Hello,

We sell outdoor kitchens and need a large propane grill on a wheeled cart, with a lid, side shelves and the gas cylinder inside. It is for families and clubs that feed about 25 people. It is a premium product, and we expect to sell 3,000 a year.

The grate needs at least 0.38 m², between 850 and 1,050 mm above the floor, with at least 15 kW under it. The cook must be able to heat only part of it. He also wants to smoke with wood chips, roast on a spit, keep food warm, heat a pan beside the grate, and have ice and a chopping surface at hand. He must be able to read the settings after dark.

It stands outdoors all year, in a 2.2 m wide bay before a stone wall. The open lid must stay under 1.7 m and reach no more than 50 mm behind the body. It should lift with 80 N or less and stay open by itself. Each shelf must bear 150 N at its outer end. Two people roll the grill over paving and through an 800 mm gate, then brake it. Without the cylinder it may weigh 150 kg.

It must take:
- a 9 kg cylinder, 310 mm across and 460 high, with a Type 1 connection, regulated to 2.74 kPa;
- a 120 V socket supply;
- our foil grease tray, 220 x 150 x 40 mm, changed from the front without tools;
- our spit, whose motor (2 kg, centred 60 mm from its mount) slides down over an upright plate 64 mm wide and 3 thick, with a 20 mm slot open at the top.

An owner must be able to change a main burner with a screwdriver, leaving the gas joints alone. The grill must pass ANSI Z21.58.

We are a sheet-metal shop. Large dedicated tools must earn their place at this volume, and final assembly is by hand.

Regards

The designer's answer:

**Stacking a grill on top of its cylinder**

The cylinder sets the height. It stands on a base plate 120 mm above the floor, its foot ring in a 204 mm hole, so its collar ends at 555. A heat shield at 600 leaves 45 mm, enough to lift the 25 mm ring out of its hole. Above come the drip pan's rim at 706, the main burners at 826 and the top of the grate at 965, inside the 850 to 1,050 asked for.

The bay sets the width. A 1,032 mm body with two fixed shelves and a towel bar at each end comes to 1,952. Folding shelves would save width that nobody needs and add hinges under load.

The heaviest cases for the cart are its own weight with a full cylinder, about 1.4 kN, and 150 N at a shelf's end. Together they put about 490 N on one caster.

**Heating part of a grate**

Three burners could give 15 kW at 5 kW each, but each zone would be a third of the grate. On a 25 mm tube with 84 ports of 2 mm, 5 kW is 19 W/mm² of port, where flames are more apt to lift. I choose five tubes, 188 mm apart, at 3.5 kW each: 3,500 / 264 mm² = 13 W/mm². The jet is 1.05 mm: 0.8 x 0.866 mm² x 54 m/s x 93 MJ/m³ = 3.5 kW.

Stainless 304 sear plates roof the tubes and vaporise drippings. They rest on a ledge in the folded firebox walls, and three wire grids lie on a second ledge above.

For a burner change, the tube's front only slides on the valve's neck, and one screw holds its tail. After the grids, sear plates, chip tray and cross-light channel are out, the tail tilts up 18 degrees in a 48 mm hole in the front wall. The tube then draws back off its jet, and the gas joints stay shut.

**The other fires**

A sixth tube with a 0.85 mm jet heats a drawer of wood chips. Bought ceramic burners serve the spit (5.3 kW, in the rear hood) and the pan (4.1 kW, in the left shelf). With all of them lit the total is 17.5 + 2.3 + 5.3 + 4.1 = 29.2 kW, only 3% under the regulator's 30 kW. The jets' flow factor of 0.8 is a guess, so the flow must be measured, and a larger regulator chosen if it is over. The side burner's well has a second steel wall at its left and right, because the shelf's end is plastic. The right shelf holds an ice bucket with a cutting board on it. A wire rack above the grids keeps food warm.

**A lid with a wall behind it**

A lid hinged at the rear edge of the deck would lay its whole height, nearly 390 mm, behind the body when opened to 90 degrees. The limit is 50. So the rear of the cooking space is a fixed hood, and the lid turns about two 10 mm shoulder screws near the middle of the cheeks and rolls over it. It reaches 32 mm behind the body at most and stands 1,515 high when open.

Past about 70 degrees its weight should carry it on to the stops at 90, so it needs no spring. Two silicone buffers take the landing. I estimate 500 N a side at most, still to be tested.

The lid's skin is 1 mm stainless, to keep the lift low. Its ends are die-cast aluminium, because each must hold a pivot, a handle bolt, four screw bosses and a buffer in one piece. The cheeks are 1.5 mm sheet with a 3 mm plate welded under pivot and stop. Cast cheeks would be stiffer but need large tools.

**Fat above, gas below**

The foil tray is far smaller than the firebox, so the pan must be a funnel. It falls 58 mm to a 40 mm drain, at 7.4 degrees along its longest side and 6.6 in the corners. Folded from sheet, it would have four sloping seams to weld tight on every grill. One pressing has none, and here a large tool should earn its place. The foil tray sits under the drain in a drawer that comes out through the doors.

The galvanised heat shield does several jobs. It roofs the cylinder, its front wall stands between the hose and the flames, and it is screwed to both cart sides and the back, so that it braces the cart under the head.

The cart's back is slotted low and high for air, but a leak could still reach a spark module in the cabinet, and its leads. So the module sits outside on the back, in a rainproof case beside the slots. Gas that leaves by them can still pass it, so module and leads must move clear of the slots. Its three leads run through two clips on the outside of the left cart side and up under the left shelf, where two of them enter the head through a grommet. Only 12 V wires, without a joint or a contact, still pass through the cabinet.

**Rolling through the gate**

The grill rolls end-on, so the gate sees its depth of about 680 mm. Four casters would wander and jam on slab edges. To climb a 5 mm edge, a 63 mm caster needs a pull of 0.64 of its load, and a 204 mm wheel 0.33. I put two large wheels on an axle at the right, and two braked casters at the left for steering.

The base is 1.5 mm mild steel, folded, its corners lapped and spot-welded, then powder-coated. Sides, back and doors are stainless 430, which is cheaper than 304 and magnetic, so simple magnetic catches hold the doors.

**Knobs that can be read at night**

The panel leans back 35 degrees toward the cook's eye. Five large knobs work the main burners, and three small ones between them the others. Each has a clear core, with a matt skirt, over a small 12 V light board, and an engraved scale that tapers from high to low. The chip drawer's handle is a ninth knob, unlit and without a scale. Two lamps light the grate.

**What 3,000 a year pays for**

- Most of the grill is laser-cut and folded sheet of 1, 1.5 or 3 mm. This asks for inside radii of one thickness and holes clear of the bends.
- Sear plates and valve straps repeat five and eight times a grill, so they are stamped.
- Lid ends, trims, bezels and panel caps are die-cast, with draft and walls of about 2 to 3 mm.
- Wheels, knob cores, shelf ends and the bucket are moulded.
- Valves, regulator, hose, ceramic burners, igniter, power supply, hinges and casters are bought. Certified gas parts shorten the road to Z21.58.

**Order of assembly**

1. Weld the base and its rails; fit casters, sides, shield, front rail, back, axle and wheels.
2. Weld the firebox, hood and head sides. No welding on the head follows.
3. Strap the valves to the manifold, fix them to the panel with bezels, lights and knobs, and screw the panel to the head.
4. Lower in the burners, connect the lines and bolt the head to the cart.
5. Add the shelves and side burner, then leak-test.
6. Lay in sear plates, grids and rack; pin the lid; add trays, cylinder, hose and doors, and leak-test the hose's joints.

**Check against the brief**

- Grate: met, 937 x 454 mm = 0.425 m², at 965 mm.
- Heat under it: met by calculation, 17.5 kW in five zones.
- Smoking, spit, warming, pan, ice and chopping: provided.
- Settings after dark: not met yet. A lit dot shows each knob's angle, but beside a clear skirt the engraved scale would get only stray light. The skirt under each grip stands 14 mm above the bezel (24 - 10), in sight of the scale, so it is moulded matt, to spread its light there. Whether the scale can then be read must still be tried at night.
- Bay: met, 1,952 of 2,200 mm.
- Gate: met, about 680 of 800 mm.
- Rolling over paving: not met at raised slabs, elsewhere to be tested. Braking: to be tested.
- Open lid: met, 1,515 of 1,700 mm high and 32 of 50 mm behind the body.
- Lid lift: estimated at 70 N, to be tested.
- Lid stays open: to be tested in wind.
- Shelves: about 60 N on each upper bolt (150 N x 432 mm / 190 mm / 6). Even with all 340 N on one, an M6 in A2-50 yields only at 4.2 kN (210 MPa x 20.1 mm²). Tipping is 77 N·m against about 540. Bolts and tipping are met by calculation; the plastic end, which takes a load at the very edge (on the left with the side burner lit), and the sag are to be tested.
- Mass: estimated at 127 kg, to be weighed.
- Cylinder: met, 460 mm high with 45 mm to spare, on a Type 1 nut.
- Foil tray: met, 220 x 150 mm in a drawer 222 x 154 inside.
- Spit motor: met, on a plate 64 x 3 mm with a 20 mm open slot. Its foot bends to 23 MPa (20 N x 98 mm / 86 mm³), and 304 yields at about 210.
- 120 V supply: met, 28 W from a 36 W power box.
- Burner change: met by its path, to be tried by an owner.
- Rain, rust (430 resists it less than 304) and Z21.58: to be tested.
- Cost: not costed. The price of each large tool must still be set against the work it saves.

Weak spots, accepted unless a change is named:
- The drip pan and the side burner's drip tray come out at the rear, so the grill must be rolled from its wall to clean them.
- The shelves are not for lifting the grill. Yet at a step two people will take hold there, with 700 N at each end (1.4 kN / 2). Shelves, plastic ends, towel bars and the two lips, with two bolts each, by which the cart then hangs from the head must be made to bear the lift, perhaps in thicker sheet.
- The doors have no dampers, and the side burner's cover lifts off loose.
- The small casters still need help over raised slabs, and their brake pedals can stand 24 mm outside the body. They must grow to 100 mm, which cuts the pull at a 5 mm edge to 0.48 of their load, and sit further in, so that the pedals don't stand out more. The whole body must rise with them by about 37 mm (100 - 63), which puts the grate at 1,002 and the open lid at 1,552, both allowed, and the axle needs brackets under the base.
- With every burner on full, the cylinder must evaporate 2.1 kg an hour (29.2 kW / 50 MJ/kg). In cold weather it may not. This stays open: the lowest temperature at which it can must be found, and the buyer asked which burners he needs below that.

The model that follows doesn't have the changes to the shelves, the casters and the place of the spark module and its leads yet. All three hold up its release, the shelves and the spark module for safety and the casters for the brief. So does the scale, for the brief, until it has been read at night.

design.py (build123d, millimetres) builds the pieces and their assembly, and ends with product, the parts list, where each made piece names the folder of its shop programs. Its other words: bodies: what moves as one, the first standing still; joins: how the copies of a body hold; joints: a tree, each at 0 in the pose drawn; after: joints that move first; lifts_off: kept on by its weight, or free to be pulled out; loose: taken away before the rest moves; stops: copies that meet at the end of a range; cables: drawn only; order: each copy with the way it comes from, and how far; show: about six seconds of the product at work; comes_out: pulls right out; in_place: wound, tied or threaded where it sits; carries: the load of its use; yearly: how many are made in a year; spec: the ratings, loads, sizes and flows of such a product; turn: leaves its place by turning. Part 1 of 3:

FILE: design.py
"""Five-burner stainless gas grill on a two-door cart."""
from functools import cache
from math import acos, atan2, cos, hypot, pi, radians, sin, tan

from build123d import *


X, Y, Z = Vector(1, 0, 0), Vector(0, 1, 0), Vector(0, 0, 1)
SIDES = (-1, 1)
UP = (Align.CENTER, Align.CENTER, Align.MIN)
THIN, THICK, HEAVY = 1, 1.5, 3  # sheet gauges; the inside bend radius is one thickness
CLEAR, PILOT = 4.8, 3.2  # holes for 4.2 tapping screws
SMALL_CLEAR, SMALL_PILOT = 3.4, 2.2  # holes for 2.9 tapping screws
BOLT_CLEAR, CLINCH_HOLE, M4_CLEAR = 7, 8.7, 4.5  # holes for M6 bolts, clinch nuts and M4 screws

# Cart. Its panels and those of the head share one datum: the floor under the middle of the front.
HALF = 516
DEPTH = 552
MID = DEPTH / 2
SKIRT_Z, BASE_Z, DOOR_Z, RAIL_Z, CART_Z = 64, 120, 673, 680, 721
PILLAR_X, RETURN, LIP, BASE_Y = 377, 34, 25, 36
BACK_Y = DEPTH - BASE_Y
DOOR_W, DOOR_T, DOOR_X, RECESS_Z, PULL_Z = 364, 24, 186, 609, 647
HINGE_X, HINGE_Y, HINGE_Z = 372.5, 3, 133
LINER_Y, BACK_Z, FLOOR_RAIL_X = 12, 640, 150
BASE_END, TAB_L, TAB_GAP = 50, 45, 0.1
WHEEL_X, WHEEL_R, WHEEL_W, WHEEL_Y, HUB_R, HUB_L, AXLE_D, AXLE_L = 491, 102, 44, 33, 81, 28, 12, 578
DOME_R, DOME_H, CUP_T = 550, 6.6, 0.6
HUB_CAP_Z, BARB_R, BARB_Z, WHEEL_BORE = 41.4, 79.85, 42.2, 12.3
CASTER_X, CASTER_Y, CASTER_Z, CASTER_R, CASTER_TRAIL, CASTER_TURN = -456, 80, 88, 31.5, 22, -38
TANK_R, TANK_OUTLET_Z, BELT_X, BELT_Z, BELT_W = 155, 515, 70, 390, 25
TANK_Y = BACK_Y - TANK_R - 1
REGULATOR_Y = TANK_Y - 100

# Grease path. A pan is its mouth and its floor, each (width, length, y of the middle), and its depth.
SHIELD_Y, SHIELD_Z, BAFFLE_Z, PAN_Z, DRAIN_Y, DRAIN_D = 114, 600, 780, 706, 260, 40
DRIP_PAN, DRIP_RIM = ((968, 394, 320), (80, 60, DRAIN_Y), 58), (2 * HALF - 6, SHIELD_Y + THIN, 562)
FOIL_L, FOIL_W, FOIL_H, DRAWER_Z = 220, 150, 40, SHIELD_Z + 2 * THIN
DRAWER_X, DRAWER_END = FOIL_W / 2 + 3, SHIELD_Y + FOIL_L + 4
CRADLE_X, CRADLE_Y, CRADLE_END, CRADLE_Z = 150, 46, 440, 795
SIDE_PAN, SIDE_RIM = ((284, 372, 240), (228, 316, 240), 14), (2 * CRADLE_X - 4, CRADLE_Y + THIN + 0.2, 514)
SIDE_PAN_Z, GRIP = CRADLE_Z + THIN + SIDE_PAN[2], (100, 20)

# Firebox, all inside it
DECK_Z, BOX_X, BOX_FRONT, BOX_BACK = 969, 470.5, 91.5, 548.5
CHEEK_X, BOX_MID = BOX_X + THICK, (BOX_FRONT + BOX_BACK) / 2
LEDGE, GRID_Z, SEAR_Z, BURNER_Z, SMOKER_Z = 18.5, 946, 892, 826, 806
WALL_FRONT, WALL_BACK = BOX_FRONT + 2 * LEDGE, BOX_BACK - 2 * LEDGE
HOOD_Y = BOX_BACK + THICK + THIN
HOOD = [(HOOD_Y, 950), (HOOD_Y, 1140), (520, 1240), (440, 1310), (335, 1334)]
BURNER_D, BURNER_Y, BURNER_END, TUBE_WALL, FLAT = 25, 81, 490, 1, 30
BURNER_TILT, WALL_HOLE, WALL_HOLE_UP = 18, 48, 9  # a burner tilts so far in the front wall, and is drawn back off its jet
PORT_D, SMOKER_PORT_D, PORT_Y, PORT_PITCH, PORTS, PORT_TURN = 2, 1.6, 147, 6.5, 42, 60
AIR_D, AIR_AT, LOCK_AT, TAIL_Y, CROSS_Y = 8.5, (7, 17.5, 28), 22, BURNER_END - 12, 405
SHUTTER_T, SHUTTER_R, SHUTTER_L, SHUTTER_Y = 0.6, 13.3, 38, BURNER_Y - 3
SHUTTER_HOLE, SHUTTER_SLOT, SHUTTER_TURN = 11, (6, 10, 3.2), 45
ROD_D, ROD_PITCH, RODS, GRID_W = 9.5, 22, 14, 313
WAVE, WAVE_R = [(0, -227), (0, -190), (7, -140), (-7, -47), (7, 47), (-7, 140), (0, 190), (0, 227)], 100
WIRE_D, RACK_L, RACK_W, RACK_Y, RACK_Z, RACK_WIRES, RACK_PITCH = 5, 930, 150, 432, 1190, 6, 19
SPIT_Y, SPIT_Z, BRACKET_X, BRACKET_Z = 240, 1062, 542, 1125
BRACKET_HOLES = (485, 504)
REAR_SIZE, REAR_Z, SIDE_SIZE, PLENUM, STUB_IN, STUB_L = (600, 70), 1045, (300, 150), 40, 40, 22

# Control panel
SLOPE, NOSE_Y, NOSE_Z, CHIN_Z, KNOB_Z = 35, -73, 808, 730, 860
PANEL_Z = NOSE_Z - NOSE_Y / tan(radians(SLOPE))
KNOB_Y = NOSE_Y + (KNOB_Z - NOSE_Z) * tan(radians(SLOPE))
OUT = Vector(0, -cos(radians(SLOPE)), sin(radians(SLOPE)))  # square to the panel and to the lid's slope
FACE = Plane((0, KNOB_Y, KNOB_Z), X, OUT)
CHIN = Plane((0, NOSE_Y, NOSE_Z), X, (0, CHIN_Z - NOSE_Z, NOSE_Y))
PITCH, BIG_R, SMALL_R, STEM_D, STEM_FLAT, STEM_TOP, PUSH = 188, 31.5, 24, 8, 2.5, 49.5, 3
BIG_RIM, SMALL_RIM = 39.5, 31
SCALE = [(6, 90), (8.5, 60), (11, 35), (13.5, 15)]  # arcs that taper from high to low: how far outside the bezel, and degrees
INSERT_Z, INSERT_WALL = 30, 0.5
MAIN_X = [k * PITCH for k in range(-2, 3)]
SIDE_X, REAR_X, SMOKE_X, TRAY_X = [(k + 0.5) * PITCH for k in range(-2, 2)]
VALVE_X = [*MAIN_X, SIDE_X, REAR_X, SMOKE_X]
BEZEL_SCREW, WIRE_HOLE, BEZEL_FLOOR, BOARD_R, BOARD_T = 12, (0, -14), 2, 20, 1.6
BUTTON_X, BUTTON_V, CAP_X, VENT_Y, VENT_Z, VENT_SHIFT = 459, -46, 478, 3, 939.5, -12
TRAY_W, TRAY_Z, TRAY_H, TRAY_END, GUIDE_Y = 42, 848, 28, 440, 56

# Gas train
PIPE_D, PIPE_V, PIPE_IN, PIPE_START, PIPE_R, PIPE_HOLE, STRAP_SCREW = 19, -26, -34, -420, 40, 6, 18.5
PIPE_AT, INLET_WAY = FACE.from_local_coords((0, PIPE_V, PIPE_IN)), (Y - Z).normalized()
PIPE_CORNER = PIPE_AT + X * 445
PIPE = [PIPE_AT + X * PIPE_START, PIPE_CORNER, PIPE_CORNER + INLET_WAY * 80]
STRAP_T, STRAP_GAP, STRAP_SLOPE, GASKET_T = 2, 0.5, 60, 1
ELBOW = (KNOB_Z - BURNER_Z) / OUT.Z
ELBOW_Y, JET_Y, UNION_Y, LINE_D, NECK_D = KNOB_Y - ELBOW * OUT.Y, BURNER_Y + 3, 36, 8, 10
HOSE_D, HOSE_Y, LINE_Y, LINE_Z, STAND_OFF = 14, 68, 541, 760, 8
MAIN_BORE, SMOKER_BORE = 1.05, 0.85  # 3.5 and 2.3 kW of propane at 2.74 kPa
FLARE_D, FLARE_PITCH = 15.875, 25.4 / 18  # 3/8 inch SAE flare, 5/8-18 UNF

# Lid
LID_X, SEAM_X, TRIM_X, TRIM_LIP, CAST_WALL, CAP_DRAFT, CAP_Z = 478, 501, 523, 1.5, 3, 1.5, 977
SKIN = [(370, 1340), (370, 1351), (163, 1340), (4, 1113), (4, 975), (22, 975)]
CAP = [(-68, CAP_Z), (170, CAP_Z), (235, 1088), (376, 1088), (376, 1356), (160, 1345), (-68, 1024)]
CAP_RADII = [8, 30, 30, 20, 12, 36, 14]
LID_SLOPE = Plane((Vector(0, *SKIN[2]) + Vector(0, *SKIN[3])) / 2, X, X.cross(Vector(0, *SKIN[2]) - Vector(0, *SKIN[3])))
DIAL = LID_SLOPE.location * Pos(0, -8)
HANDLE_D, HANDLE_Y, HANDLE_Z, DIAL_R, DIAL_FLATS = 25, -44, 1003, 39, 98
PIVOT_Y, PIVOT_Z, PIVOT_D, PIVOT_BORE, LID_PLAY, OPEN = 335, 1110, 10, 10.2, 1, 90
STOP_Y, STOP_Z, SHOULDER_L = 485, 1052.5, 30
BUFFER_X, BUFFER_D, BUFFER_H, BUFFER_GRIP, BUMPER_HOLE = 488, 20, 12, 3.3, 5
BUFFER_Y = CAP[3][0] - (SEAM_X - BUFFER_X) * tan(radians(CAP_DRAFT))

# Shelves
SHELF_Y, SHELF_Z, APRON_Z, SHELF_X, END_X, END_WALL = 15, 973, 762, 930, 948, 3
SHELF_BACK, NOTCH_X, NOTCH = 480, 896, (115, 140, 270, 295)
RIM_X, RIM_W, RIM_LEAN = 926, 16, 0.056
COVER_X, COVER_W, COVER_Y, COVER_L = 715, 254, 238, 384
WELL_Z, WELL_W, WELL_L = 850, 268, 354
BAR_H, BAR_T, BAR_EDGE, BAR_R, BAR_X, BAR_Z, BOLT_IN = 40, 14, 6.5, 24, 969, 900, 18
BAR = [(558, SHELF_Y), (558, -40), (BAR_X, -40), (BAR_X, 245), (NOTCH_X, 245)]
BAR_TAPS = [(BAR[0], -Y, 16), (BAR[-1], X, 16), ((BAR_X - BAR_T / 2, SHELF_Y + BOLT_IN), X, 8.5)]  # M6: place, way and depth
GRATE_H, GRATE_L, GRATE_RODS, BUCKET_H, BOARD_H = 80, 330, 11, 110, 10
LEG_Y, STEP_SHIFT, STEP_H, STEP_W = 130, 22, 50, 20  # the grate stands on the floor to sear, and on four steps, 15 above the shelf, for pots
GRATE_LEG, GRATE_R = [(-120, 0, 0), (-120, 0, GRATE_H), (120, 0, GRATE_H), (120, 0, 0)], 10


def at(origin, z=Z, x=None):
    return Plane(origin, x_dir=x, z_dir=z).location


def both(x, spots):
    """Places on the left, then on the right, that face outward."""
    return [at((s * x, y, z), s * X) for s in SIDES for y, z in spots]


def flipped(places, depth=0):
    return [p * Pos(0, 0, -depth) * Rot(180, 0, 0) for p in places]


def on(plane, spots):
    return [plane.location * Pos(*p) for p in spots]


KNOBS = on(FACE, [(x, 0) for x in VALVE_X])
TRAY_KNOB = FACE.location * Pos(TRAY_X, 0, HEAVY)
BUTTONS = on(FACE, [(s * BUTTON_X, BUTTON_V) for s in SIDES])
SENSOR, MODE_SWITCH = on(CHIN, [(0, -80), (40, -80)])
TUBES = [*((x, BURNER_Z) for x in MAIN_X), (TRAY_X, SMOKER_Z)]  # five main burners and the smoker's
BURNERS = [at((x, BURNER_Y, z), Y, Z) for x, z in TUBES]
SHUTTERS = [at((x, SHUTTER_Y, z), Y, Z) * Rot(0, 0, -SHUTTER_TURN) for x, z in TUBES]
JETS, JET_HOLDER = [at((x, JET_Y, z), Y) for x, z in TUBES], at((TRAY_X, GUIDE_Y, SMOKER_Z), Y, Z)
SEAR_PINS = [Pos(x, y, SEAR_Z) for y in (WALL_FRONT - LEDGE / 2, WALL_BACK + LEDGE / 2) for x in MAIN_X]
INLET = at(PIPE[-1], INLET_WAY)
REAR_BURNER = at((0, HOOD_Y - THIN, REAR_Z), -Y, X)
SIDE_BURNER = at((-COVER_X, COVER_Y, WELL_Z + THIN), Z, Y)
INFRARED = [(REAR_BURNER, REAR_SIZE), (SIDE_BURNER, SIDE_SIZE)]
STUBS = [p * Pos(STUB_IN - length / 2, 0) for p, (length, width) in INFRARED]
ELECTRODES = [*(p * Pos(-60, -width / 2 - 14) for p, (length, width) in INFRARED), at((TRAY_X - 33.5, WALL_FRONT, SMOKER_Z + 8), Y, Z)]
LAMPS = [at((s * 390, HOOD_Y - THIN, 1025), -Y, X) for s in SIDES]
POWER_BOX, IGNITER = at((-250, BACK_Y + THIN, 400), Y, X), at((-305, BACK_Y + THIN, 500), Y, -X)  # both outside, away from the cylinder
EARTHS = [at((-215, BACK_Y, 330), Y, -X), at((-330, BACK_Y, 440), Y, X)]  # mains earth; return of the spark
PLUG = Pos(-120, BACK_Y + 16, 0)
WHEELS = [at((WHEEL_X, MID + s * (MID - WHEEL_Y), WHEEL_R), s * Y) for s in SIDES]
CASTERS = [Pos(CASTER_X, y, CASTER_Z) * Rot(0, 0, CASTER_TURN) for y in (CASTER_Y, DEPTH - CASTER_Y)]
CASTER_AXLE = Pos(CASTER_TRAIL, 0, CASTER_R - CASTER_Z) * Rot(90, 0, 0)
HINGES = [Pos(s * HINGE_X, HINGE_Y, (HINGE_Z + DOOR_Z) / 2) * Rot(0, 90 - 90 * s, 0) for s in SIDES]
CATCHES = [Pos(s * 40, LINER_Y + THIN, BASE_Z) for s in SIDES]
CLIPS = [Pos(s * 327, 13, CHIN_Z + THIN) for s in SIDES] + [at((THIN - HALF, y, 560), X, Y) for y in (420, 110)] + [at((-HALF, y, 570), -X, Y) for y in (490, 200)]
LINE_CLIPS, HOSE_CLIP = [at((THICK - HALF, y, LINE_Z), X, Y) for y in (200, 490)], at((HALF - THIN, HOSE_Y, 575), -X, Z)
STEPS = [Pos(s * (WELL_W / 2 - THIN) - COVER_X, COVER_Y + STEP_SHIFT + k * LEG_Y, WELL_Z + THIN + STEP_H) * Rot(0, 0, 90 - 90 * s) for s in SIDES for k in SIDES]
BUMPERS = [Pos(s * 492, 40, DECK_Z) for s in SIDES]
BUFFERS = [at((s * BUFFER_X, BUFFER_Y, PIVOT_Z + STOP_Y - PIVOT_Y), Y) for s in SIDES]  # the open lid lands on its stops with these
GROMMETS = [at((-HALF, 62, 775), -X), at((-HALF, 72, 745), -X), at((-250, BACK_Y + THIN, 470), Y)]
PIVOTS, STOPS = both(CHEEK_X, [(PIVOT_Y, PIVOT_Z)]), both(CHEEK_X, [(STOP_Y, STOP_Z)])

# Screws: where each head bears
CART_SCREWS = both(HALF, [(100, 92), (MID, 92), (DEPTH - 100, 92), (96, 660), (180, 660), (450, 660), (18, 700), (58, 700)])
BACK_SCREWS = flipped(both(PILLAR_X - THIN, [(BACK_Y + 20, 200), (BACK_Y + 20, 600)])) + [at((s * 200, BACK_Y + THIN, z), Y) for z in (92, SHIELD_Z + 20) for s in SIDES]
HINGE_SCREWS = [p * at((3.5, 16, z), -X) for p in HINGES for z in (-190, 0, 190)]
CATCH_SCREWS = [p * Pos(s * 14, 50, 3) for p in CATCHES for s in SIDES]
BOX_SCREWS = [p * Pos(s * 55, 0, 2) for p in (POWER_BOX, IGNITER) for s in SIDES]
HEAD_BOLTS = [at((s * 502, y, CART_Z - THIN), -Z) for s in SIDES for y in (108, 535)]
APRON_YS = (SHELF_Y + BOLT_IN, SHELF_BACK - BOLT_IN)
SHELF_BOLTS = both(HALF + THIN, [(y, z) for y in APRON_YS for z in (780, 810, 945)] + [(y, 955) for y in (119, 205, 290, 376)])
BRACKET_BOLTS = [Pos(x, SPIT_Y, SHELF_Z + HEAVY) for x in BRACKET_HOLES]
SIDE_NUTS, DECK_NUTS = flipped(HEAD_BOLTS + SHELF_BOLTS, THIN + THICK), flipped(BRACKET_BOLTS, SHELF_Z + HEAVY - DECK_Z + THICK)
CLINCH_NUTS = SIDE_NUTS + DECK_NUTS
TAIL_SCREWS = [Pos(x, TAIL_Y, z + TUBE_WALL) for x, z in TUBES]
CROSS_SCREWS = [Pos(x, CROSS_Y, BURNER_Z + BURNER_D / 2 + THIN) for x in MAIN_X]
SHUTTER_SCREWS = [p * at((0, -SHUTTER_R, LOCK_AT), -Y) for p in BURNERS]
INFRARED_SCREWS = [p * Pos(s * (length / 2 + 9), 0, THIN) for p, (length, width) in INFRARED for s in SIDES]
ELECTRODE_SCREWS = [p * Pos(-13, 0, THIN) for p in ELECTRODES]
STRAP_SCREWS = [p * at((0, PIPE_V - STRAP_GAP - STRAP_T, PIPE_IN + s * STRAP_SCREW), -Y) for p in KNOBS for s in SIDES]
BEZEL_SCREWS = [p * Pos(s * BEZEL_SCREW, 0, BEZEL_FLOOR + BOARD_T) for p in KNOBS for s in SIDES]
TRAY_SCREWS = [TRAY_KNOB * Pos(s * BEZEL_SCREW, 0, BEZEL_FLOOR) for s in SIDES]
SWITCH_SCREWS = [p * Pos(0, s * 19) for p in (SENSOR, MODE_SWITCH) for s in SIDES]
CLIP_SCREWS, PIPE_SCREWS = flipped(CLIPS, THIN), flipped(LINE_CLIPS, THICK) + flipped([HOSE_CLIP], THIN)
PANEL_SPOTS = [(p.Y, p.Z) for p in (FACE.from_local_coords((0, 10, -13)), CHIN.from_local_coords((0, -60, -13)))]
PANEL_SCREWS = both(HALF + THICK, PANEL_SPOTS)
SLOPE_SPOTS = [(p.Y, p.Z) for p in (LID_SLOPE.from_local_coords((0, s * 80, -20)) for s in SIDES)]
FLAT_SPOTS = [(24, 1050), (290, 1326)]
LID_SCREWS = flipped(both(LID_X - THIN, FLAT_SPOTS) + both(LID_X - 2 * THIN, SLOPE_SPOTS))
HANDLE_SCREWS = both(LID_X + CAST_WALL, [(HANDLE_Y, HANDLE_Z)])
END_SPOTS = [(y, z) for y in APRON_YS for z in (790, 940)]
END_SCREWS = flipped(both(SHELF_X - THIN, END_SPOTS))
BAR_WASHERS = [p for s in SIDES for p in (at((s * BAR[0][0], SHELF_Y + THIN, BAR_Z), Y), at((s * (NOTCH_X - END_WALL), BAR[-1][1], BAR_Z), -s * X))]
BAR_BOLTS = [p * Pos(0, 0, 1.6) for p in BAR_WASHERS]
POSTS = both(SHELF_X, [(APRON_YS[0], BAR_Z)])
POST_BOLTS = flipped(POSTS, THIN)


# ---- Features that many pieces share

def rounded(points, radii):
    """A polygon with a radius at each corner."""
    with BuildSketch(mode=Mode.PRIVATE) as sketch:
        Polygon(*points, align=None)
        for p, r in zip(points, radii):
            if r:
                fillet(sketch.vertices().sort_by_distance((*p, 0))[0], r)
    return sketch.face() if sketch.face().normal_at().Z > 0 else -sketch.face()


def folded(path, plane, start, end, t=THIN, radii=None):
    """A folded strip from start to end along the plane's normal; the metal lies to the left of the path."""
    points = [Vector(p) for p in path]
    lefts = [Z.cross(b - a).normalized() for a, b in zip(points, points[1:])]
    far = [tuple(p + (m + n) * (t / (1 + m.dot(n))))[:2] for p, m, n in zip(points, lefts[:1] + lefts, lefts + lefts[-1:])]
    bends = [(r, m.cross(n).Z > 0) for r, m, n in zip(radii or [t] * len(path), lefts, lefts[1:])]
    corners = [0, *(r + t * left for r, left in bends), 0, 0, *(r + t * (not left) for r, left in bends[::-1]), 0]
    with BuildPart() as strip:
        with BuildSketch(plane.offset(start)):
            add(rounded([*path, *far[::-1]], corners))
        extrude(amount=end - start, dir=plane.z_dir)
    return strip.part


def flange(a, b, out, down, depth, t=THIN):
    """A square flange whose outer corner runs from a to b: the sheet arrives along out and turns along down."""
    plane = Plane(a, out, out.cross(down))
    add(folded([(-3 * t, 0), (0, 0), (0, depth)], plane, *sorted((0, (Vector(b) - Vector(a)).dot(plane.z_dir))), t))


def panel(path, half, flanges, depth, t=THIN, radii=None):
    """A side view folded across the width; flanges gives, by leg, how far its end flanges stay from its two corners."""
    add(folded(path, Plane.YZ, 2 * t - half, half - 2 * t, t, radii))
    for leg, (first, last) in flanges.items():
        for s in SIDES:
            a, b = (Vector(s * half, *p) for p in path[leg:leg + 2])
            way = (b - a).normalized()
            flange(a + way * first, b - way * last, s * X, X.cross(way), depth, t)


def drill(places, d, reach=4):
    with Locations(*places):
        Cylinder(d / 2, 2 * reach, mode=Mode.SUBTRACT)


def block(xs, ys, zs, mode=Mode.ADD):
    with Locations((min(xs), min(ys), min(zs))):
        Box(*(abs(b - a) for a, b in (xs, ys, zs)), align=Align.MIN, mode=mode)


def peg(origin, way, d, length, mode=Mode.ADD, draft=0):
    """A round boss or hole from origin along way, narrowing by the draft."""
    with Locations(at(origin, way)):
        if draft:
            Cone(d / 2, d / 2 - length * tan(radians(draft)), length, align=UP, mode=mode)
        else:
            Cylinder(d / 2, length, align=UP, mode=mode)


def turned(points, radii=()):
    """A half section (radius, height) revolved about z."""
    with BuildPart() as body:
        with BuildSketch(Plane.XZ):
            add(rounded(points, radii))
        revolve(axis=Axis.Z)
    return body.part

def bent(points, radius, d, wall=0):
    """Rod or tube along a path with rounded corners."""
    with BuildPart() as rod:
        with BuildLine() as path:
            FilletPolyline(*points, radius=radius)
        with BuildSketch(Plane(points[0], z_dir=Vector(points[1]) - Vector(points[0]))):
            Circle(d / 2)
            if wall:
                Circle(d / 2 - wall, mode=Mode.SUBTRACT)
        sweep(path=path.wire())
    return rod.part


def oval(across, wide, z):
    """A tube's section in four edges: round if its two sizes are equal, else pressed to a slot along y."""
    r, y = across / 2, (wide - across) / 2
    u, v = (r, y) if y else (r * sin(0.12), r * cos(0.12))
    edges = []
    for s in SIDES:
        a, b, c = Vector(s * u, -s * v, z), Vector(s * u, s * v, z), Vector(-s * u, s * v, z)
        edges += [Edge.make_line(a, b) if y else Edge.make_three_point_arc(a, (s * r, 0, z), b), Edge.make_three_point_arc(b, (0, s * wide / 2, z), c)]
    return Wire(edges)

def flat_end(place, d, length):
    """A tube's end pressed shut across x: round at the place, flat from 1.2 d further along z."""
    width, run, bore = pi * (d - TUBE_WALL) / 2 + TUBE_WALL, 1.2 * d, d - 2 * TUBE_WALL
    with BuildPart() as end:
        add(Solid.make_loft([oval(d, d, 0), oval(2 * TUBE_WALL, width, run)], ruled=True))
        add(Solid.make_loft([oval(bore, bore, 0), oval(0.2, width - 2 * TUBE_WALL, run - 0.2)], ruled=True), mode=Mode.SUBTRACT)
        extrude(Face(oval(2 * TUBE_WALL, width, run)), length, dir=Z)
    add(end.part.moved(place))


def pan_form(mouth, floor, depth):
    """The underside of a pressed pan: it falls from the rim, at z = 0, to its floor on all four sides."""
    with BuildPart() as form:
        for z, (width, length, y) in ((0, mouth), (-depth, floor)):
            with BuildSketch(Plane.XY.offset(z)):
                with Locations((0, y)):
                    RectangleRounded(width, length, 25)
        loft(ruled=True)
        with Locations((0, mouth[2])):
            Box(mouth[0] + 220, mouth[1] + 220, 10, align=UP)
        underside, rim = form.faces().filter_by(Plane.XY).sort_by(Axis.Z)[:2]
        fillet(underside.edges() + rim.inner_wires()[0].edges(), 4)
    return form.part


def pan(shape, width, front, back):
    """Seamless, with a hand hole in its back rim."""
    with BuildPart() as pressing:
        add(form := pan_form(*shape))
        add(form.moved(Pos(0, 0, THIN)), mode=Mode.SUBTRACT)
        with BuildSketch():
            with Locations((0, (front + back) / 2)):
                RectangleRounded(width, back - front, 8)
            with Locations((0, back - GRIP[1])):
                SlotOverall(*GRIP, mode=Mode.SUBTRACT)
        extrude(amount=100, both=True, mode=Mode.INTERSECT)
    return pressing.part


def terminals(z, way=-Z, y=0, spots=SIDES):
    for k in spots:
        peg((k * 3, y, z), way, 2, 5)


def left(piece):
    return piece.mirror(Plane.YZ)


# ---- Cart

def make_base():
    inset = THICK + TAB_GAP
    with BuildPart() as base:
        for s in SIDES:  # each end flange laps both long flanges with a tab, which takes two spot welds
            for k in SIDES:
                corner = Vector(s * (HALF - THIN), MID + k * (MID - BASE_Y - inset), BASE_Z)
                flange(corner - Z * BASE_END, corner - Z * 3 * THICK, k * Y, -s * X, TAB_L, THICK)
        drill(WHEELS, AXLE_D + 2, 8)
        panel([(BACK_Y, SKIRT_Z), (BACK_Y, BASE_Z), (BASE_Y, BASE_Z), (BASE_Y, SKIRT_Z)], HALF - THIN, {1: (inset + 2 * THICK,) * 2}, BASE_END, THICK)
        drill([Pos(0, TANK_Y, BASE_Z)], 204)  # takes the foot ring of a 9 kg cylinder
        drill(WHEELS, AXLE_D + 0.3, 8)
        drill(CART_SCREWS + BACK_SCREWS + CATCH_SCREWS, PILOT, 6)
    return base.part


def hat_rail(t):
    top, reach = BASE_Z - THICK - CASTER_Z, MID - BASE_Y - 4
    return folded([(44, top), (23, top), (23, t), (-23, t), (-23, top), (-44, top)], Plane.XZ, -reach, reach, t)


def make_caster_rail():
    with BuildPart() as rail:
        add(hat_rail(HEAVY))
        drill([Pos(0, s * (MID - CASTER_Y)) for s in SIDES], 11)
    return rail.part


def make_floor_rail():
    return hat_rail(THICK)  # stiffens the base on each side of the cylinder


def cart_side(arches):
    plan = [(PILLAR_X, RETURN), (PILLAR_X, 0), (HALF, 0), (HALF, DEPTH), (PILLAR_X, DEPTH), (PILLAR_X, DEPTH - RETURN)]
    with BuildPart() as side:
        add(folded(plan, Plane.XY, SKIRT_Z, DOOR_Z))
        block((HALF - THIN, HALF), (2 * THIN, DEPTH - 2 * THIN), (DOOR_Z, CART_Z - 2 * THIN))
        flange((HALF, LIP + 3, CART_Z), (HALF, DEPTH - 2 * THIN, CART_Z), Z, -X, LIP)
        for y in (0, DEPTH) if arches else ():
            with BuildSketch(Plane.XZ.offset(-y)):
                with Locations((WHEEL_X, WHEEL_R)):
                    Circle(WHEEL_R + 4)
                    Rectangle(WHEEL_R, 2 * (WHEEL_R + 4), align=(Align.MIN, Align.CENTER))
            extrude(amount=BASE_Y, both=True, mode=Mode.SUBTRACT)
        drill(CART_SCREWS, CLEAR)
        drill(BACK_SCREWS + HINGE_SCREWS, PILOT)
        drill(HEAD_BOLTS, BOLT_CLEAR)
    return side.part


def make_right_cart_side():
    with BuildPart() as side:
        add(cart_side(arches=True))
        drill(PIPE_SCREWS, M4_CLEAR)
    return side.part


def make_left_cart_side():
    with BuildPart() as side:
        add(left(cart_side(arches=False)))
        drill(CLIP_SCREWS, SMALL_CLEAR)
    return side.part


def make_cart_back():
    with BuildPart() as back:
        panel([(BACK_Y + LIP, BACK_Z), (BACK_Y, BACK_Z), (BACK_Y, SKIRT_Z)], PILLAR_X, {1: (4, 0)}, 32)
        with BuildSketch(Plane.XZ.offset(-BACK_Y)):
            with Locations((0, 175), (0, 570)):  # the cylinder is aired low and high
                with GridLocations(160, 30, 4, 2):
                    SlotOverall(130, 12)
            with Locations(*[(s * (BELT_X + 3), BELT_Z) for s in SIDES]):
                SlotOverall(BELT_W + 8, 6, rotation=90)
        extrude(amount=2, both=True, mode=Mode.SUBTRACT)
        drill(BACK_SCREWS, CLEAR)
        drill(BOX_SCREWS, PILOT)
        drill(GROMMETS, 16)
        drill(EARTHS, 4)
    return back.part


def make_front_rail():
    with BuildPart() as rail:
        panel([(LIP, CART_Z), (0, CART_Z), (0, RAIL_Z), (LIP, RAIL_Z)], HALF - THIN, {1: (3, 3)}, 70)
        drill(CART_SCREWS, PILOT)
    return rail.part


def make_heat_shield():
    x, wall, low, high = HALF - THIN, SHIELD_Y + THIN, SHIELD_Z + 4, CART_Z - 3
    section = [(LIP - x, PAN_Z), (-x, PAN_Z), (-x, SHIELD_Z), (x, SHIELD_Z), (x, PAN_Z), (x - LIP, PAN_Z)]
    with BuildPart() as shield:  # roofs the cylinder; its lips carry the drip pan
        add(folded(section, Plane.XZ, 2 * THIN - BACK_Y, -SHIELD_Y - 2 * THIN))
        flange((2 - BOX_X, SHIELD_Y, SHIELD_Z), (BOX_X - 2, SHIELD_Y, SHIELD_Z), -Y, Z, BAFFLE_Z - SHIELD_Z)  # screens the hose from the flames
        block((2 * THIN - x, x - 2 * THIN), (SHIELD_Y, wall), (low, high))  # screwed to both sides and to the back, it braces the cart under the head
        for s in SIDES:
            flange((s * x, wall, low), (s * x, wall, high), s * X, -Y, 30)
        flange((35 - x, BACK_Y, SHIELD_Z), (x - 35, BACK_Y, SHIELD_Z), Y, Z, 32)
        block((-DRAWER_X - 1.5, DRAWER_X + 1.5), (SHIELD_Y, SHIELD_Y + 4), (SHIELD_Z, DRAWER_Z + FOIL_H + 6), Mode.SUBTRACT)
        drill(CART_SCREWS + BACK_SCREWS, PILOT)
    return shield.part


def make_drip_pan():
    with BuildPart() as funnel:
        add(pan(DRIP_PAN, *DRIP_RIM))
        drill([Pos(0, DRAIN_Y, -DRIP_PAN[2])], DRAIN_D)
    return funnel.part


def make_drawer_guide():
    x, z = DRAWER_X + 2, DRAWER_Z - THIN
    with BuildPart() as guide:  # its end stops the drawer under the drain
        add(folded([(-x, z + 15), (-x, z), (x, z), (x, z + 15)], Plane.XZ, THIN - DRAWER_END, -SHIELD_Y - 4))
        flange((3 - x, DRAWER_END + THIN, z), (x - 3, DRAWER_END + THIN, z), Y, Z, 15)
    return guide.part


def make_grease_drawer():
    top = DRAWER_Z + FOIL_H + 2
    with BuildPart() as drawer:  # holds the foil tray, and is drawn out through the doors by its lip
        panel([(SHIELD_Y - 22, top), (SHIELD_Y, top), (SHIELD_Y, DRAWER_Z), (DRAWER_END, DRAWER_Z), (DRAWER_END, top - 12)], DRAWER_X, {2: (3, 3)}, 30)
    return drawer.part


def make_door():
    with BuildPart() as door:  # the top leans back to leave room for fingers behind the pull
        panel([(DOOR_T, DOOR_Z - 2), (DOOR_T, PULL_Z), (0, RECESS_Z), (0, SKIRT_Z), (DOOR_T, SKIRT_Z)], DOOR_W / 2, {2: (2, 3)}, DOOR_T)
    return door.part


def make_door_liner():
    slope, low = Vector(DOOR_T, PULL_Z - RECESS_Z), SKIRT_Z + THIN
    behind = [(y, RECESS_Z + (y * slope.Y - THIN * slope.length) / slope.X) for y in (DOOR_T - 3, LINER_Y)]
    with BuildPart() as liner:  # welded all round, it closes the door to a box that doesn't twist
        panel([*behind, (LINER_Y, low), (DOOR_T, low)], DOOR_W / 2 - THIN, {1: (20, 3)}, DOOR_T - LINER_Y)
    return liner.part


def make_door_pull():
    y, half = DOOR_T + 2 * THIN, DOOR_W / 2 - 2
    with BuildPart() as pull:
        add(folded([(y, PULL_Z + 4), (y, DOOR_Z), (0, DOOR_Z), (0, PULL_Z - 3)], Plane.YZ, -half, half))
        block((18 - half, half - 18), (0, THIN), (PULL_Z - 3, PULL_Z), Mode.SUBTRACT)
    return pull.part


def make_axle():
    with BuildPart() as axle:
        Cylinder(AXLE_D / 2, AXLE_L, align=UP)
    return axle.part


def blade(length, thick, start, rise):
    with BuildPart() as rib:
        with BuildSketch(Plane.XY.offset(start)):
            Rectangle(length, thick)
        extrude(amount=rise, taper=0.6)
    return rib.part


def barb_windows():
    """Openings in the hub's wall, through which the mould forms the undersides of the barbs."""
    with BuildPart() as windows:
        with PolarLocations(HUB_R + 1.5, 3, 30):
            add(blade(9, 12, 0, BARB_Z))
    return windows.part


def make_wheel():
    r, w, bore = WHEEL_R, WHEEL_W, WHEEL_BORE / 2
    section = [(bore, 0), (HUB_R + 2.6, 0), (HUB_R + 3.2, w - 3), (r - 3.6, w - 3), (r - 3, 0), (r, 0), (r - 0.6, w), (HUB_R, w),
               (HUB_R - 0.6, 3), (bore + 3.6, 3), (bore + 3.2, HUB_L), (bore, HUB_L)]
    ribs = [(bore + 2, HUB_R + 1, 6, 2, HUB_L - 5), (HUB_R - 6, HUB_R + 1, 6, 2, HUB_CAP_Z - 2), (HUB_R + 2, r - 2, 18, w - 2, 6 - w)]
    with BuildPart() as wheel:
        add(turned(section, [0, 0, 1, 1.5, 0, 0, 4, 0, 1.5, 1.5]))
        for inner, outer, count, start, rise in ribs:
            with PolarLocations((inner + outer) / 2, count):
                add(blade(outer - inner, 2.2, start, rise))
        add(barb_windows(), mode=Mode.SUBTRACT)
        for turn in (30, 150, 270):  # the hub cap snaps in under three barbs
            with BuildSketch(Plane.XZ.rotated((0, 0, turn))):
                add(rounded([(BARB_R, BARB_Z), (HUB_R + 1, BARB_Z), (HUB_R + 1, w), (HUB_R, w), (BARB_R, BARB_Z + 0.3)], []))
            extrude(amount=4, both=True)
        with PolarLocations(r, 40):  # tread
            add(blade(3, 4, w, -20), mode=Mode.SUBTRACT)
    return wheel.part


def hub_form(t):
    """The dome under the hub cap's skin, t below its show face; it runs on past the rim."""
    with BuildPart() as form:
        with BuildSketch(Plane.XZ):
            with Locations((0, DOME_H - DOME_R)):
                Circle(DOME_R - t)
            with Locations((0, -4)):
                Rectangle(HUB_R + 30, DOME_H + 5, align=Align.MIN, mode=Mode.INTERSECT)
        revolve(axis=Axis.Z)
    return form.part


def make_hub_cap():
    with BuildPart() as cap:
        add(hub_form(0))
        add(hub_form(CUP_T), mode=Mode.SUBTRACT)
        Cylinder(HUB_R - 0.35, 20, mode=Mode.INTERSECT)
    return cap.part


# ---- Firebox

def spit_notch():
    return Pos(SPIT_Y, SPIT_Z) * Rot(0, 0, 160) * Pos(70, 0) * SlotCenterToCenter(140, 20, mode=Mode.PRIVATE)


def make_firebox_side():
    outline = [(108, CART_Z + 3), (DEPTH, CART_Z + 3), (DEPTH, HOOD[1][1]), *HOOD[2:], (250, 1315), (130, 1090), (130, 984),
               (BOX_FRONT, 984), (BOX_FRONT, SEAR_Z), (108, SEAR_Z - 16)]
    with BuildPart() as side:  # rises as the cheek of the hood, in sheet instead of a casting
        with BuildSketch(Plane.YZ):
            add(rounded(outline, [2, 2, 0, 0, 0, 0, 40, 10, 10, 3, 2, 2]))
            add(spit_notch(), mode=Mode.SUBTRACT)
            with Locations((DEPTH, LINE_Z)):
                SlotOverall(44, 22, mode=Mode.SUBTRACT)  # lets the rear burner's line pass
        extrude(amount=THICK)
        drill([Pos(-CHEEK_X, 0, 0) * p for p in PIVOTS + STOPS], 8.2)
    return side.part


def make_cheek_plate():
    ends = [(PIVOT_Y, PIVOT_Z), (STOP_Y, STOP_Z)]
    with BuildPart() as plate:  # stiffens the cheek under the lid's pivot and stop, and widens the spit's bearing
        with BuildSketch(Plane.YZ):
            Polygon((SPIT_Y, SPIT_Z), *ends[::-1], align=None)
            offset(amount=30)
            add(spit_notch(), mode=Mode.SUBTRACT)
            with Locations(*ends):
                Circle(4.1, mode=Mode.SUBTRACT)
        extrude(amount=HEAVY)
    return plate.part


def stepped_wall():
    """Its two ledges carry the sear plates and the grids; its lowest edge turns in and drips into the pan."""
    y = BOX_FRONT + LEDGE
    section = [(WALL_FRONT + 12, 728), (WALL_FRONT, 740), (WALL_FRONT, SEAR_Z), (y, SEAR_Z), (y, GRID_Z), (BOX_FRONT, GRID_Z), (BOX_FRONT, DECK_Z - 2)]
    with BuildPart() as wall:
        panel(section, BOX_X, {1: (5, 6), 3: (5, 6)}, 18, THICK)
    return wall.part


def make_firebox_front():
    with BuildPart() as wall:
        add(stepped_wall())
        with BuildSketch(Plane.XZ.offset(-WALL_FRONT)):
            with Locations(*[(x, z + WALL_HOLE_UP) for x, z in TUBES]):
                Circle(WALL_HOLE / 2)
            with Locations((TRAY_X, TRAY_Z - THIN)):
                Rectangle(TRAY_W + 3, TRAY_H + 2, align=(Align.CENTER, Align.MIN))
        extrude(amount=2, mode=Mode.SUBTRACT)
        drill(ELECTRODES, 8.5)
        drill(ELECTRODE_SCREWS, PILOT)
    return wall.part


def make_firebox_back():
    return stepped_wall().mirror(Plane.XZ.offset(-BOX_MID))


def make_burner_rail():
    with BuildPart() as rail:  # one under each burner's tail
        add(folded([(WALL_BACK, -22), (WALL_BACK, 0), (TAIL_Y - 12, 0)], Plane.YZ, -18, 18, THICK))
        drill([Pos(0, TAIL_Y)], PILOT)
    return rail.part


def make_rear_hood():
    low, high = (Vector(0, *p) for p in HOOD[1:3])
    with BuildPart() as hood:
        panel([*HOOD, (HOOD[-1][0], HOOD[-1][1] - 14)], BOX_X, {0: (22, 6), 1: (6, 6), 2: (6, 6), 3: (6, 8)}, 18)
        with BuildSketch(Plane((low + high) / 2, X, X.cross(high - low))):
            with GridLocations(150, 0, 6, 1):
                SlotOverall(130, 14)  # flue
        extrude(amount=2, both=True, mode=Mode.SUBTRACT)
        drill(STUBS, 23)
        drill(LAMPS, 20.5)
        drill(ELECTRODES, 8.5)
        drill(INFRARED_SCREWS + ELECTRODE_SCREWS, PILOT)
    return hood.part


@cache
def head_side():
    lip, low, high = CHEEK_X + THICK, CART_Z + 2 * THICK, DECK_Z - 2 * THICK
    section = [(CHEEK_X, CART_Z + 24), (CHEEK_X, CART_Z), (HALF, CART_Z), (HALF, DECK_Z), (lip, DECK_Z), (lip, DECK_Z + 15)]
    nose = [(BOX_FRONT, low), (BOX_FRONT, high), (VENT_Y + 2, high), (VENT_Y + 2, PANEL_Z), (NOSE_Y + 1, NOSE_Z), (VENT_Y + 2, low + 2)]
    with BuildPart() as side:
        add(folded(section, Plane.XZ, -DEPTH, -BOX_FRONT, THICK))
        with BuildSketch(Plane.YZ.offset(HALF - THICK)):
            add(rounded(nose, [0, 0, 2, 0, 3]))
        extrude(amount=THICK)
        drill(SIDE_NUTS, CLINCH_HOLE)
        drill(PANEL_SCREWS, CLEAR)
    return side.part


def make_right_head_side():
    with BuildPart() as side:
        add(head_side())
        drill(DECK_NUTS, CLINCH_HOLE)
    return side.part


def make_left_head_side():
    with BuildPart() as side:
        add(left(head_side()))
        drill(GROMMETS, 16)
        drill(PIPE_SCREWS, M4_CLEAR)
    return side.part


def make_vent_strip():
    y, z = BOX_FRONT - THICK, PANEL_Z + 0.75
    with BuildPart() as strip:
        panel([(y, DECK_Z - 18), (y, DECK_Z), (VENT_Y, DECK_Z), (VENT_Y, z), (VENT_Y + 12, z)], HALF - THICK, {2: (4, 3)}, 20)
        with BuildSketch(Plane.XZ.offset(-VENT_Y)):
            for s in SIDES:
                with Locations(*[(VENT_SHIFT + s * (27 + 29.4 * k), VENT_Z) for k in range(15)]):
                    SlotCenterToCenter(39, 10, rotation=s * 45)
        extrude(amount=-2, mode=Mode.SUBTRACT)
        drill(BUMPERS, BUMPER_HOLE)
    return strip.part


PORT_SPOTS = [(PORT_Y - BURNER_Y + k * PORT_PITCH, s * PORT_TURN) for k in range(PORTS) for s in SIDES]


def burner(port_d):
    """Along z from its mouth, with x upward. The tube mixes without a pressed venturi"""
    d, length = BURNER_D, BURNER_END - BURNER_Y
    with BuildPart() as tube:
        peg((0, 0, 0), Z, d, length - FLAT - 1.2 * d)
        peg((0, 0, 0), Z, d - 2 * TUBE_WALL, length, Mode.SUBTRACT)
        flat_end(Pos(0, 0, length - FLAT - 1.2 * d), d, FLAT)
        drill([at((0, 0, z), X) for z in AIR_AT], AIR_D, d)
        drill([at((0, -d / 2, LOCK_AT), Y)], SMALL_PILOT)
        drill([at((0, 0, TAIL_Y - BURNER_Y), X)], CLEAR)
        drill([Rot(0, 0, turn) * at((d / 2, 0, z), X) for z, turn in PORT_SPOTS], port_d, 2)
    return tube.part


def make_burner():
    with BuildPart() as tube:
        add(burner(PORT_D))
        drill([at((BURNER_D / 2, 0, CROSS_Y - BURNER_Y), X)], PILOT)
    return tube.part


def make_smoker_burner():
    return burner(SMOKER_PORT_D)


def shutter_form(t):
    return turned([(0, t), (SHUTTER_R - t, t), (SHUTTER_R - t, SHUTTER_L), (0, SHUTTER_L)], [0, 2.6 - t])


def make_air_shutter():
    z = BURNER_Y - SHUTTER_Y
    with BuildPart() as cup:  # turns over the burner's air windows; a screw through the slot locks it
        add(shutter_form(0))
        add(shutter_form(SHUTTER_T), mode=Mode.SUBTRACT)
        drill([Pos()], SHUTTER_HOLE)
        drill([Rot(0, 0, SHUTTER_TURN) * at((0, 0, z + air), X) for air in AIR_AT], AIR_D, 20)
        with BuildSketch(Plane.XZ):
            with Locations((SHUTTER_SLOT[0], z + LOCK_AT)):
                SlotOverall(*SHUTTER_SLOT[1:])
        extrude(amount=20, mode=Mode.SUBTRACT)
    return cup.part

def make_cross_light():
    r = BURNER_D / 2 + 1
    with BuildPart() as channel:  # open below, it leads flame from each burner to the next, and over the smoker's ports
        block((MAIN_X[0] - 12, MAIN_X[-1] + 12), (-8, 8), (0, THIN))
        for x0, x1 in zip(MAIN_X, MAIN_X[1:]):
            for s in SIDES:
                flange((x0 + r, s * 10, THIN), (x1 - r, s * 10, THIN), s * Y, -Z, 12)
        drill([Pos(x, 0) for x in MAIN_X], CLEAR)
    return channel.part

def make_sear_plate():
    half = (BOX_BACK - BOX_FRONT) / 2 - LEDGE - 2
    with BuildPart() as plate:
        add(folded([(-68, 0), (-56, 0), (0, 32), (56, 0), (68, 0)], Plane.XZ, -half, half))
        for s in SIDES:
            with BuildSketch(Plane((s * 42, 0, 8), Y, (s * 32, 0, 56))):
                with GridLocations(60, 0, 6, 1):
                    SlotOverall(40, 6)
                with Locations(*[(k * half, s * hypot(42, 24)) for k in SIDES]):  # each end of the ridge forks round a pin on the ledge
                    Rectangle(24, 10)
            extrude(amount=2, both=True, mode=Mode.SUBTRACT)
    return plate.part


def make_grid_rod():
    return bent(WAVE, WAVE_R, ROD_D)


def rod(d, length):
    with BuildPart() as bar:
        Cylinder(d / 2, length)
    return bar.part


def make_grid_bar():
    return rod(ROD_D, GRID_W - 2)


def make_rack_wire():
    return rod(WIRE_D, RACK_L)


def make_rack_rod():
    return rod(ROD_D, RACK_L)


def make_rack_bar():
    return rod(WIRE_D, RACK_W)


def wall_bracket(width):
    """Its ends turn up, so that what stands on it can't slide off."""
    with BuildPart() as bracket:
        add(folded([(0, -20), (0, 0), (-24, 0)], Plane.XZ, -width / 2, width / 2))
        for s in SIDES:
            flange((-24, s * (width / 2 + 2), -THIN), (-4, s * (width / 2 + 2), -THIN), s * Y, Z, 8)
    return bracket.part


def make_rack_bracket():
    return wall_bracket(RACK_W)


def make_tray_guide():
    x, wall = TRAY_W / 2 + 1, WALL_FRONT - THICK
    with BuildPart() as guide:  # in front of the firebox; its tab carries the smoker's jet
        add(folded([(-x - THICK, 22), (-x - THICK, -THICK), (x + THICK, -THICK), (x + THICK, 22)], Plane.XZ, 2 * THICK - wall, -GUIDE_Y - 2 * THICK, THICK))
        flange((3 - x, GUIDE_Y, 0), (x - 3, GUIDE_Y, 0), -Y, -Z, TRAY_Z - SMOKER_Z + 14, THICK)
        for s in SIDES:
            flange((s * x, wall, 4), (s * x, wall, 22), Y, s * X, 16, THICK)
        drill([Pos(-TRAY_X, 0, -TRAY_Z) * JET_HOLDER], NECK_D + 0.2)
    return guide.part


def make_chip_tray():
    top, low = TRAY_Z + TRAY_H, TRAY_Z + 0.2
    front = [(KNOB_Y + (z - KNOB_Z) * tan(radians(SLOPE)), z) for z in (top - 1, low)]
    home = Pos(-TRAY_X, 0, 0)
    with BuildPart() as tray:  # a drawer for wood chips, over the smoker burner
        panel([*front, (TRAY_END, low), (TRAY_END, top)], TRAY_W / 2, {1: (25, 4.5)}, top - low, THICK)
        block((-TRAY_W, TRAY_W), (WALL_FRONT - 0.5, TRAY_END), (top - THIN, top), Mode.SUBTRACT)  # the lid lies flush
        drill([home * p for p in TRAY_SCREWS], SMALL_PILOT, 8)
    return tray.part


def make_tray_lid():
    x, front, back = TRAY_W / 2 - THICK - 0.3, WALL_FRONT - 2 * THIN, TRAY_END - THICK - 0.5
    with BuildPart() as lid:  # keeps air and fat off the chips; its long end shuts the tray off from the controls
        block((-TRAY_W / 2, TRAY_W / 2), (front + 2 * THIN, back - 2 * THIN), (-THIN, 0))
        flange((-x, front, 0), (x, front, 0), -Y, -Z, TRAY_H - 3)
        flange((-x, back, 0), (x, back, 0), Y, -Z, 8)
        drill([Pos(s * 8, 160 + 30 * k) for k in range(9) for s in SIDES], 4)
    return lid.part


def make_tray_flange():
    with BuildPart() as disc:
        Cylinder(41.5, HEAVY, align=UP)
        drill([Pos(s * BEZEL_SCREW, 0) for s in SIDES], SMALL_CLEAR)
        stem(0, HEAVY, Mode.SUBTRACT, 0.1)
    return disc.part


def stem(start, end, mode=Mode.ADD, grow=0):
    """An 8 mm valve stem with one flat."""
    with BuildSketch(Plane.XY.offset(start), mode=Mode.PRIVATE) as section:
        Circle(STEM_D / 2 + grow)
        split(bisect_by=Plane.XZ.offset(STEM_FLAT + grow), keep=Keep.BOTTOM)
    extrude(section.sketch, end - start, mode=mode)


def make_tray_stem():
    with BuildPart() as pin:
        stem(-HEAVY, STEM_TOP)
    return pin.part


# ---- Control panel and gas train

def plain_panel():
    section = [(20, PANEL_Z), (0, PANEL_Z), (NOSE_Y, NOSE_Z), (0, CHIN_Z), (22, CHIN_Z)]
    slots = [(VENT_SHIFT + 68 * (c - 6.5), -22.5 - 21.3 * r) for c in range(14) for r in range(4) if r < 2 or c not in (6, 7)]
    with BuildPart() as fascia:
        panel(section, HALF - THICK, {1: (14, 21), 2: (21, 12)}, 22)
        with BuildSketch(CHIN):
            with Locations(*slots):
                SlotOverall(52, 8)
        extrude(amount=-2, mode=Mode.SUBTRACT)
        with Locations(SENSOR):
            Box(33, 23, 4, mode=Mode.SUBTRACT)
        with Locations(MODE_SWITCH):
            Box(11, 17, 4, mode=Mode.SUBTRACT)
        with Locations(FACE.location * Pos(TRAY_X, 2.9)):
            Box(TRAY_W + 3, 37.2, 4, mode=Mode.SUBTRACT)
        drill(KNOBS, 9)
        drill([p * Pos(*WIRE_HOLE) for p in KNOBS], 10)
        drill(BUTTONS, 16.2)
        drill(BEZEL_SCREWS, 3.8, 6)
        drill(SWITCH_SCREWS + CLIP_SCREWS, SMALL_CLEAR)
        drill(PANEL_SCREWS, PILOT, 6)
    return fascia.part


def flame_scales():
    """For each valve's knob, the arcs that it is read by, in the panel's face."""
    return [[CenterArc((x, 0), (BIG_RIM if x in MAIN_X else SMALL_RIM) + gap, 180, turn, mode=Mode.PRIVATE).edge() for gap, turn in SCALE] for x in VALVE_X]


def make_control_panel():
    arcs = [arc for scale in flame_scales() for arc in scale]
    with BuildPart() as fascia:
        add(plain_panel())
        with BuildSketch(FACE):
            for arc in arcs:
                SlotArc(arc, 0.4)
        extrude(amount=-0.3, mode=Mode.SUBTRACT)
    return fascia.part


PANEL_CAP_X, PANEL_CAP_WALL = 521, 2


def panel_cap_room(gap=0.3):
    """The panel's nose, a gap larger, with draft; it runs out at the back."""
    nose = Vector(NOSE_Y, NOSE_Z)
    corners = [tuple(nose + (Vector(0, z) - nose) * 1.6)[:2] for z in (CHIN_Z, PANEL_Z)]
    with BuildPart() as room:
        with BuildSketch(Plane.YZ.offset(CAP_X)):
            add(rounded([(NOSE_Y, NOSE_Z), *corners], [2]))
            offset(amount=gap + 0.75, kind=Kind.INTERSECTION)
        extrude(amount=PANEL_CAP_X - PANEL_CAP_WALL - CAP_X, taper=1)
        fillet(room.faces().sort_by(Axis.X)[-1].edges(), 0.6)
    return room.part


@cache
def make_right_panel_cap():
    outline = [(10, CHIN_Z - 1.5), (10, PANEL_Z + 1.5), (-2.7, PANEL_Z + 1.5), (NOSE_Y - 3.9, NOSE_Z - 0.4), (-2.8, CHIN_Z - 1.5)]
    with BuildPart() as cap:
        with BuildSketch(Plane.YZ.offset(CAP_X)):
            add(rounded(outline, [0, 0, 0, 5]))
        extrude(amount=PANEL_CAP_X - CAP_X, taper=1)
        split(bisect_by=Plane.XZ.offset(1 - VENT_Y), keep=Keep.TOP)
        fillet(cap.faces().sort_by(Axis.X)[-1].edges().filter_by(lambda e: e.center().Y < -10), 2)
        add(panel_cap_room(), mode=Mode.SUBTRACT)
        for y, z in PANEL_SPOTS:  # the screw heads sink into two cups
            peg((PANEL_CAP_X - 1, y, z), -X, 14, PANEL_CAP_X - 1 - HALF, draft=3)
            peg((PANEL_CAP_X, y, z), -X, 10, PANEL_CAP_X - HALF - THICK, Mode.SUBTRACT, 5)
        drill(PANEL_SCREWS, CLEAR)
    return cap.part


def make_left_panel_cap():
    return left(make_right_panel_cap())


def knob_core(r):
    """Clear, so that the board's light shows below the grip and through the cap; the skirt is moulded matt, to light the scale."""
    with BuildPart() as core:
        add(turned([(r - 1.5, 8), (r + 1, 8), (r + 0.7, 24), (r - 2, 24), (r - 2.5, 52), (0, 52), (0, INSERT_Z), (6.8, INSERT_Z), (7.1, STEM_TOP),
                    (r - 5, STEM_TOP), (r - 4.5, 21.5), (r - 1.8, 21.5)], [0, 0, 1, 0, 1, 0, 0, 0, 0.8, 0.8]))
        stem(INSERT_Z, STEM_TOP, Mode.SUBTRACT, INSERT_WALL)
    return core.part


def knob_grip(r):
    """Its bore is under size: it is stretched over the core."""
    return turned([(r - 2.7, 24), (r + 0.5, 24), (r + 0.2, 43), (r - 3, 43)], [0, 0, 0.8])


def knob_cap(r):
    with BuildPart() as cap:
        with BuildSketch(Plane.XZ):
            with BuildLine():
                Polyline((0, 56.5), (0, 52), (r - 2.45, 52), (r - 2.1, 45), (r, 45), (r - 0.2, 53.5), (r - 2.5, 56), (r - 4.5, 56), (r - 5.5, 54), (r - 7.5, 54))
                TangentArc((0, 56.5), (r - 7.5, 54), tangent=(1, 0))
            make_face()
            fillet(vertices().sort_by_distance((r - 2.45, 52, 0))[0], 0.6)
        revolve(axis=Axis.Z)
        with BuildSketch(Plane.XY.offset(52)):  # windows for the light ring and the pointer
            Circle(r - 5.5)
            Circle(r - 7.5, mode=Mode.SUBTRACT)
            Rectangle(2 * r, 2.5, mode=Mode.SUBTRACT)
            with Locations((0, r - 11.5)):
                Circle(1.5)
        extrude(amount=5, mode=Mode.SUBTRACT)
    return cap.part


def bezel(r, rim):
    with BuildPart() as ring:
        add(turned([(5, 0), (rim, 0), (rim - 0.2, 2), (r + 4.5, 10), (r + 2.5, 10), (r + 2, BEZEL_FLOOR), (5, BEZEL_FLOOR)], [0, 0, 0, 0.8, 0.6, 0.8]))
        drill([Pos(s * BEZEL_SCREW, 0) for s in SIDES], SMALL_CLEAR)
        drill([Pos(*WIRE_HOLE)], 10)
    return ring.part


def make_large_knob():
    return knob_core(BIG_R)


def make_small_knob():
    return knob_core(SMALL_R)


def make_large_grip():
    return knob_grip(BIG_R)


def make_small_grip():
    return knob_grip(SMALL_R)


def make_large_knob_cap():
    return knob_cap(BIG_R)


def make_small_knob_cap():
    return knob_cap(SMALL_R)


def make_large_bezel():
    return bezel(BIG_R, BIG_RIM)


def make_small_bezel():
    return bezel(SMALL_R, SMALL_RIM)


BOARD_HOLE, BOARD_SCREW_HOLE, PAD_X = 10, 3.2, 2.1


def make_light_board():
    with BuildPart() as board:
        Cylinder(BOARD_R, BOARD_T, align=UP)
        drill([Pos()], BOARD_HOLE)
        drill([Pos(s * BEZEL_SCREW, 0) for s in SIDES], BOARD_SCREW_HOLE)
    return board.part
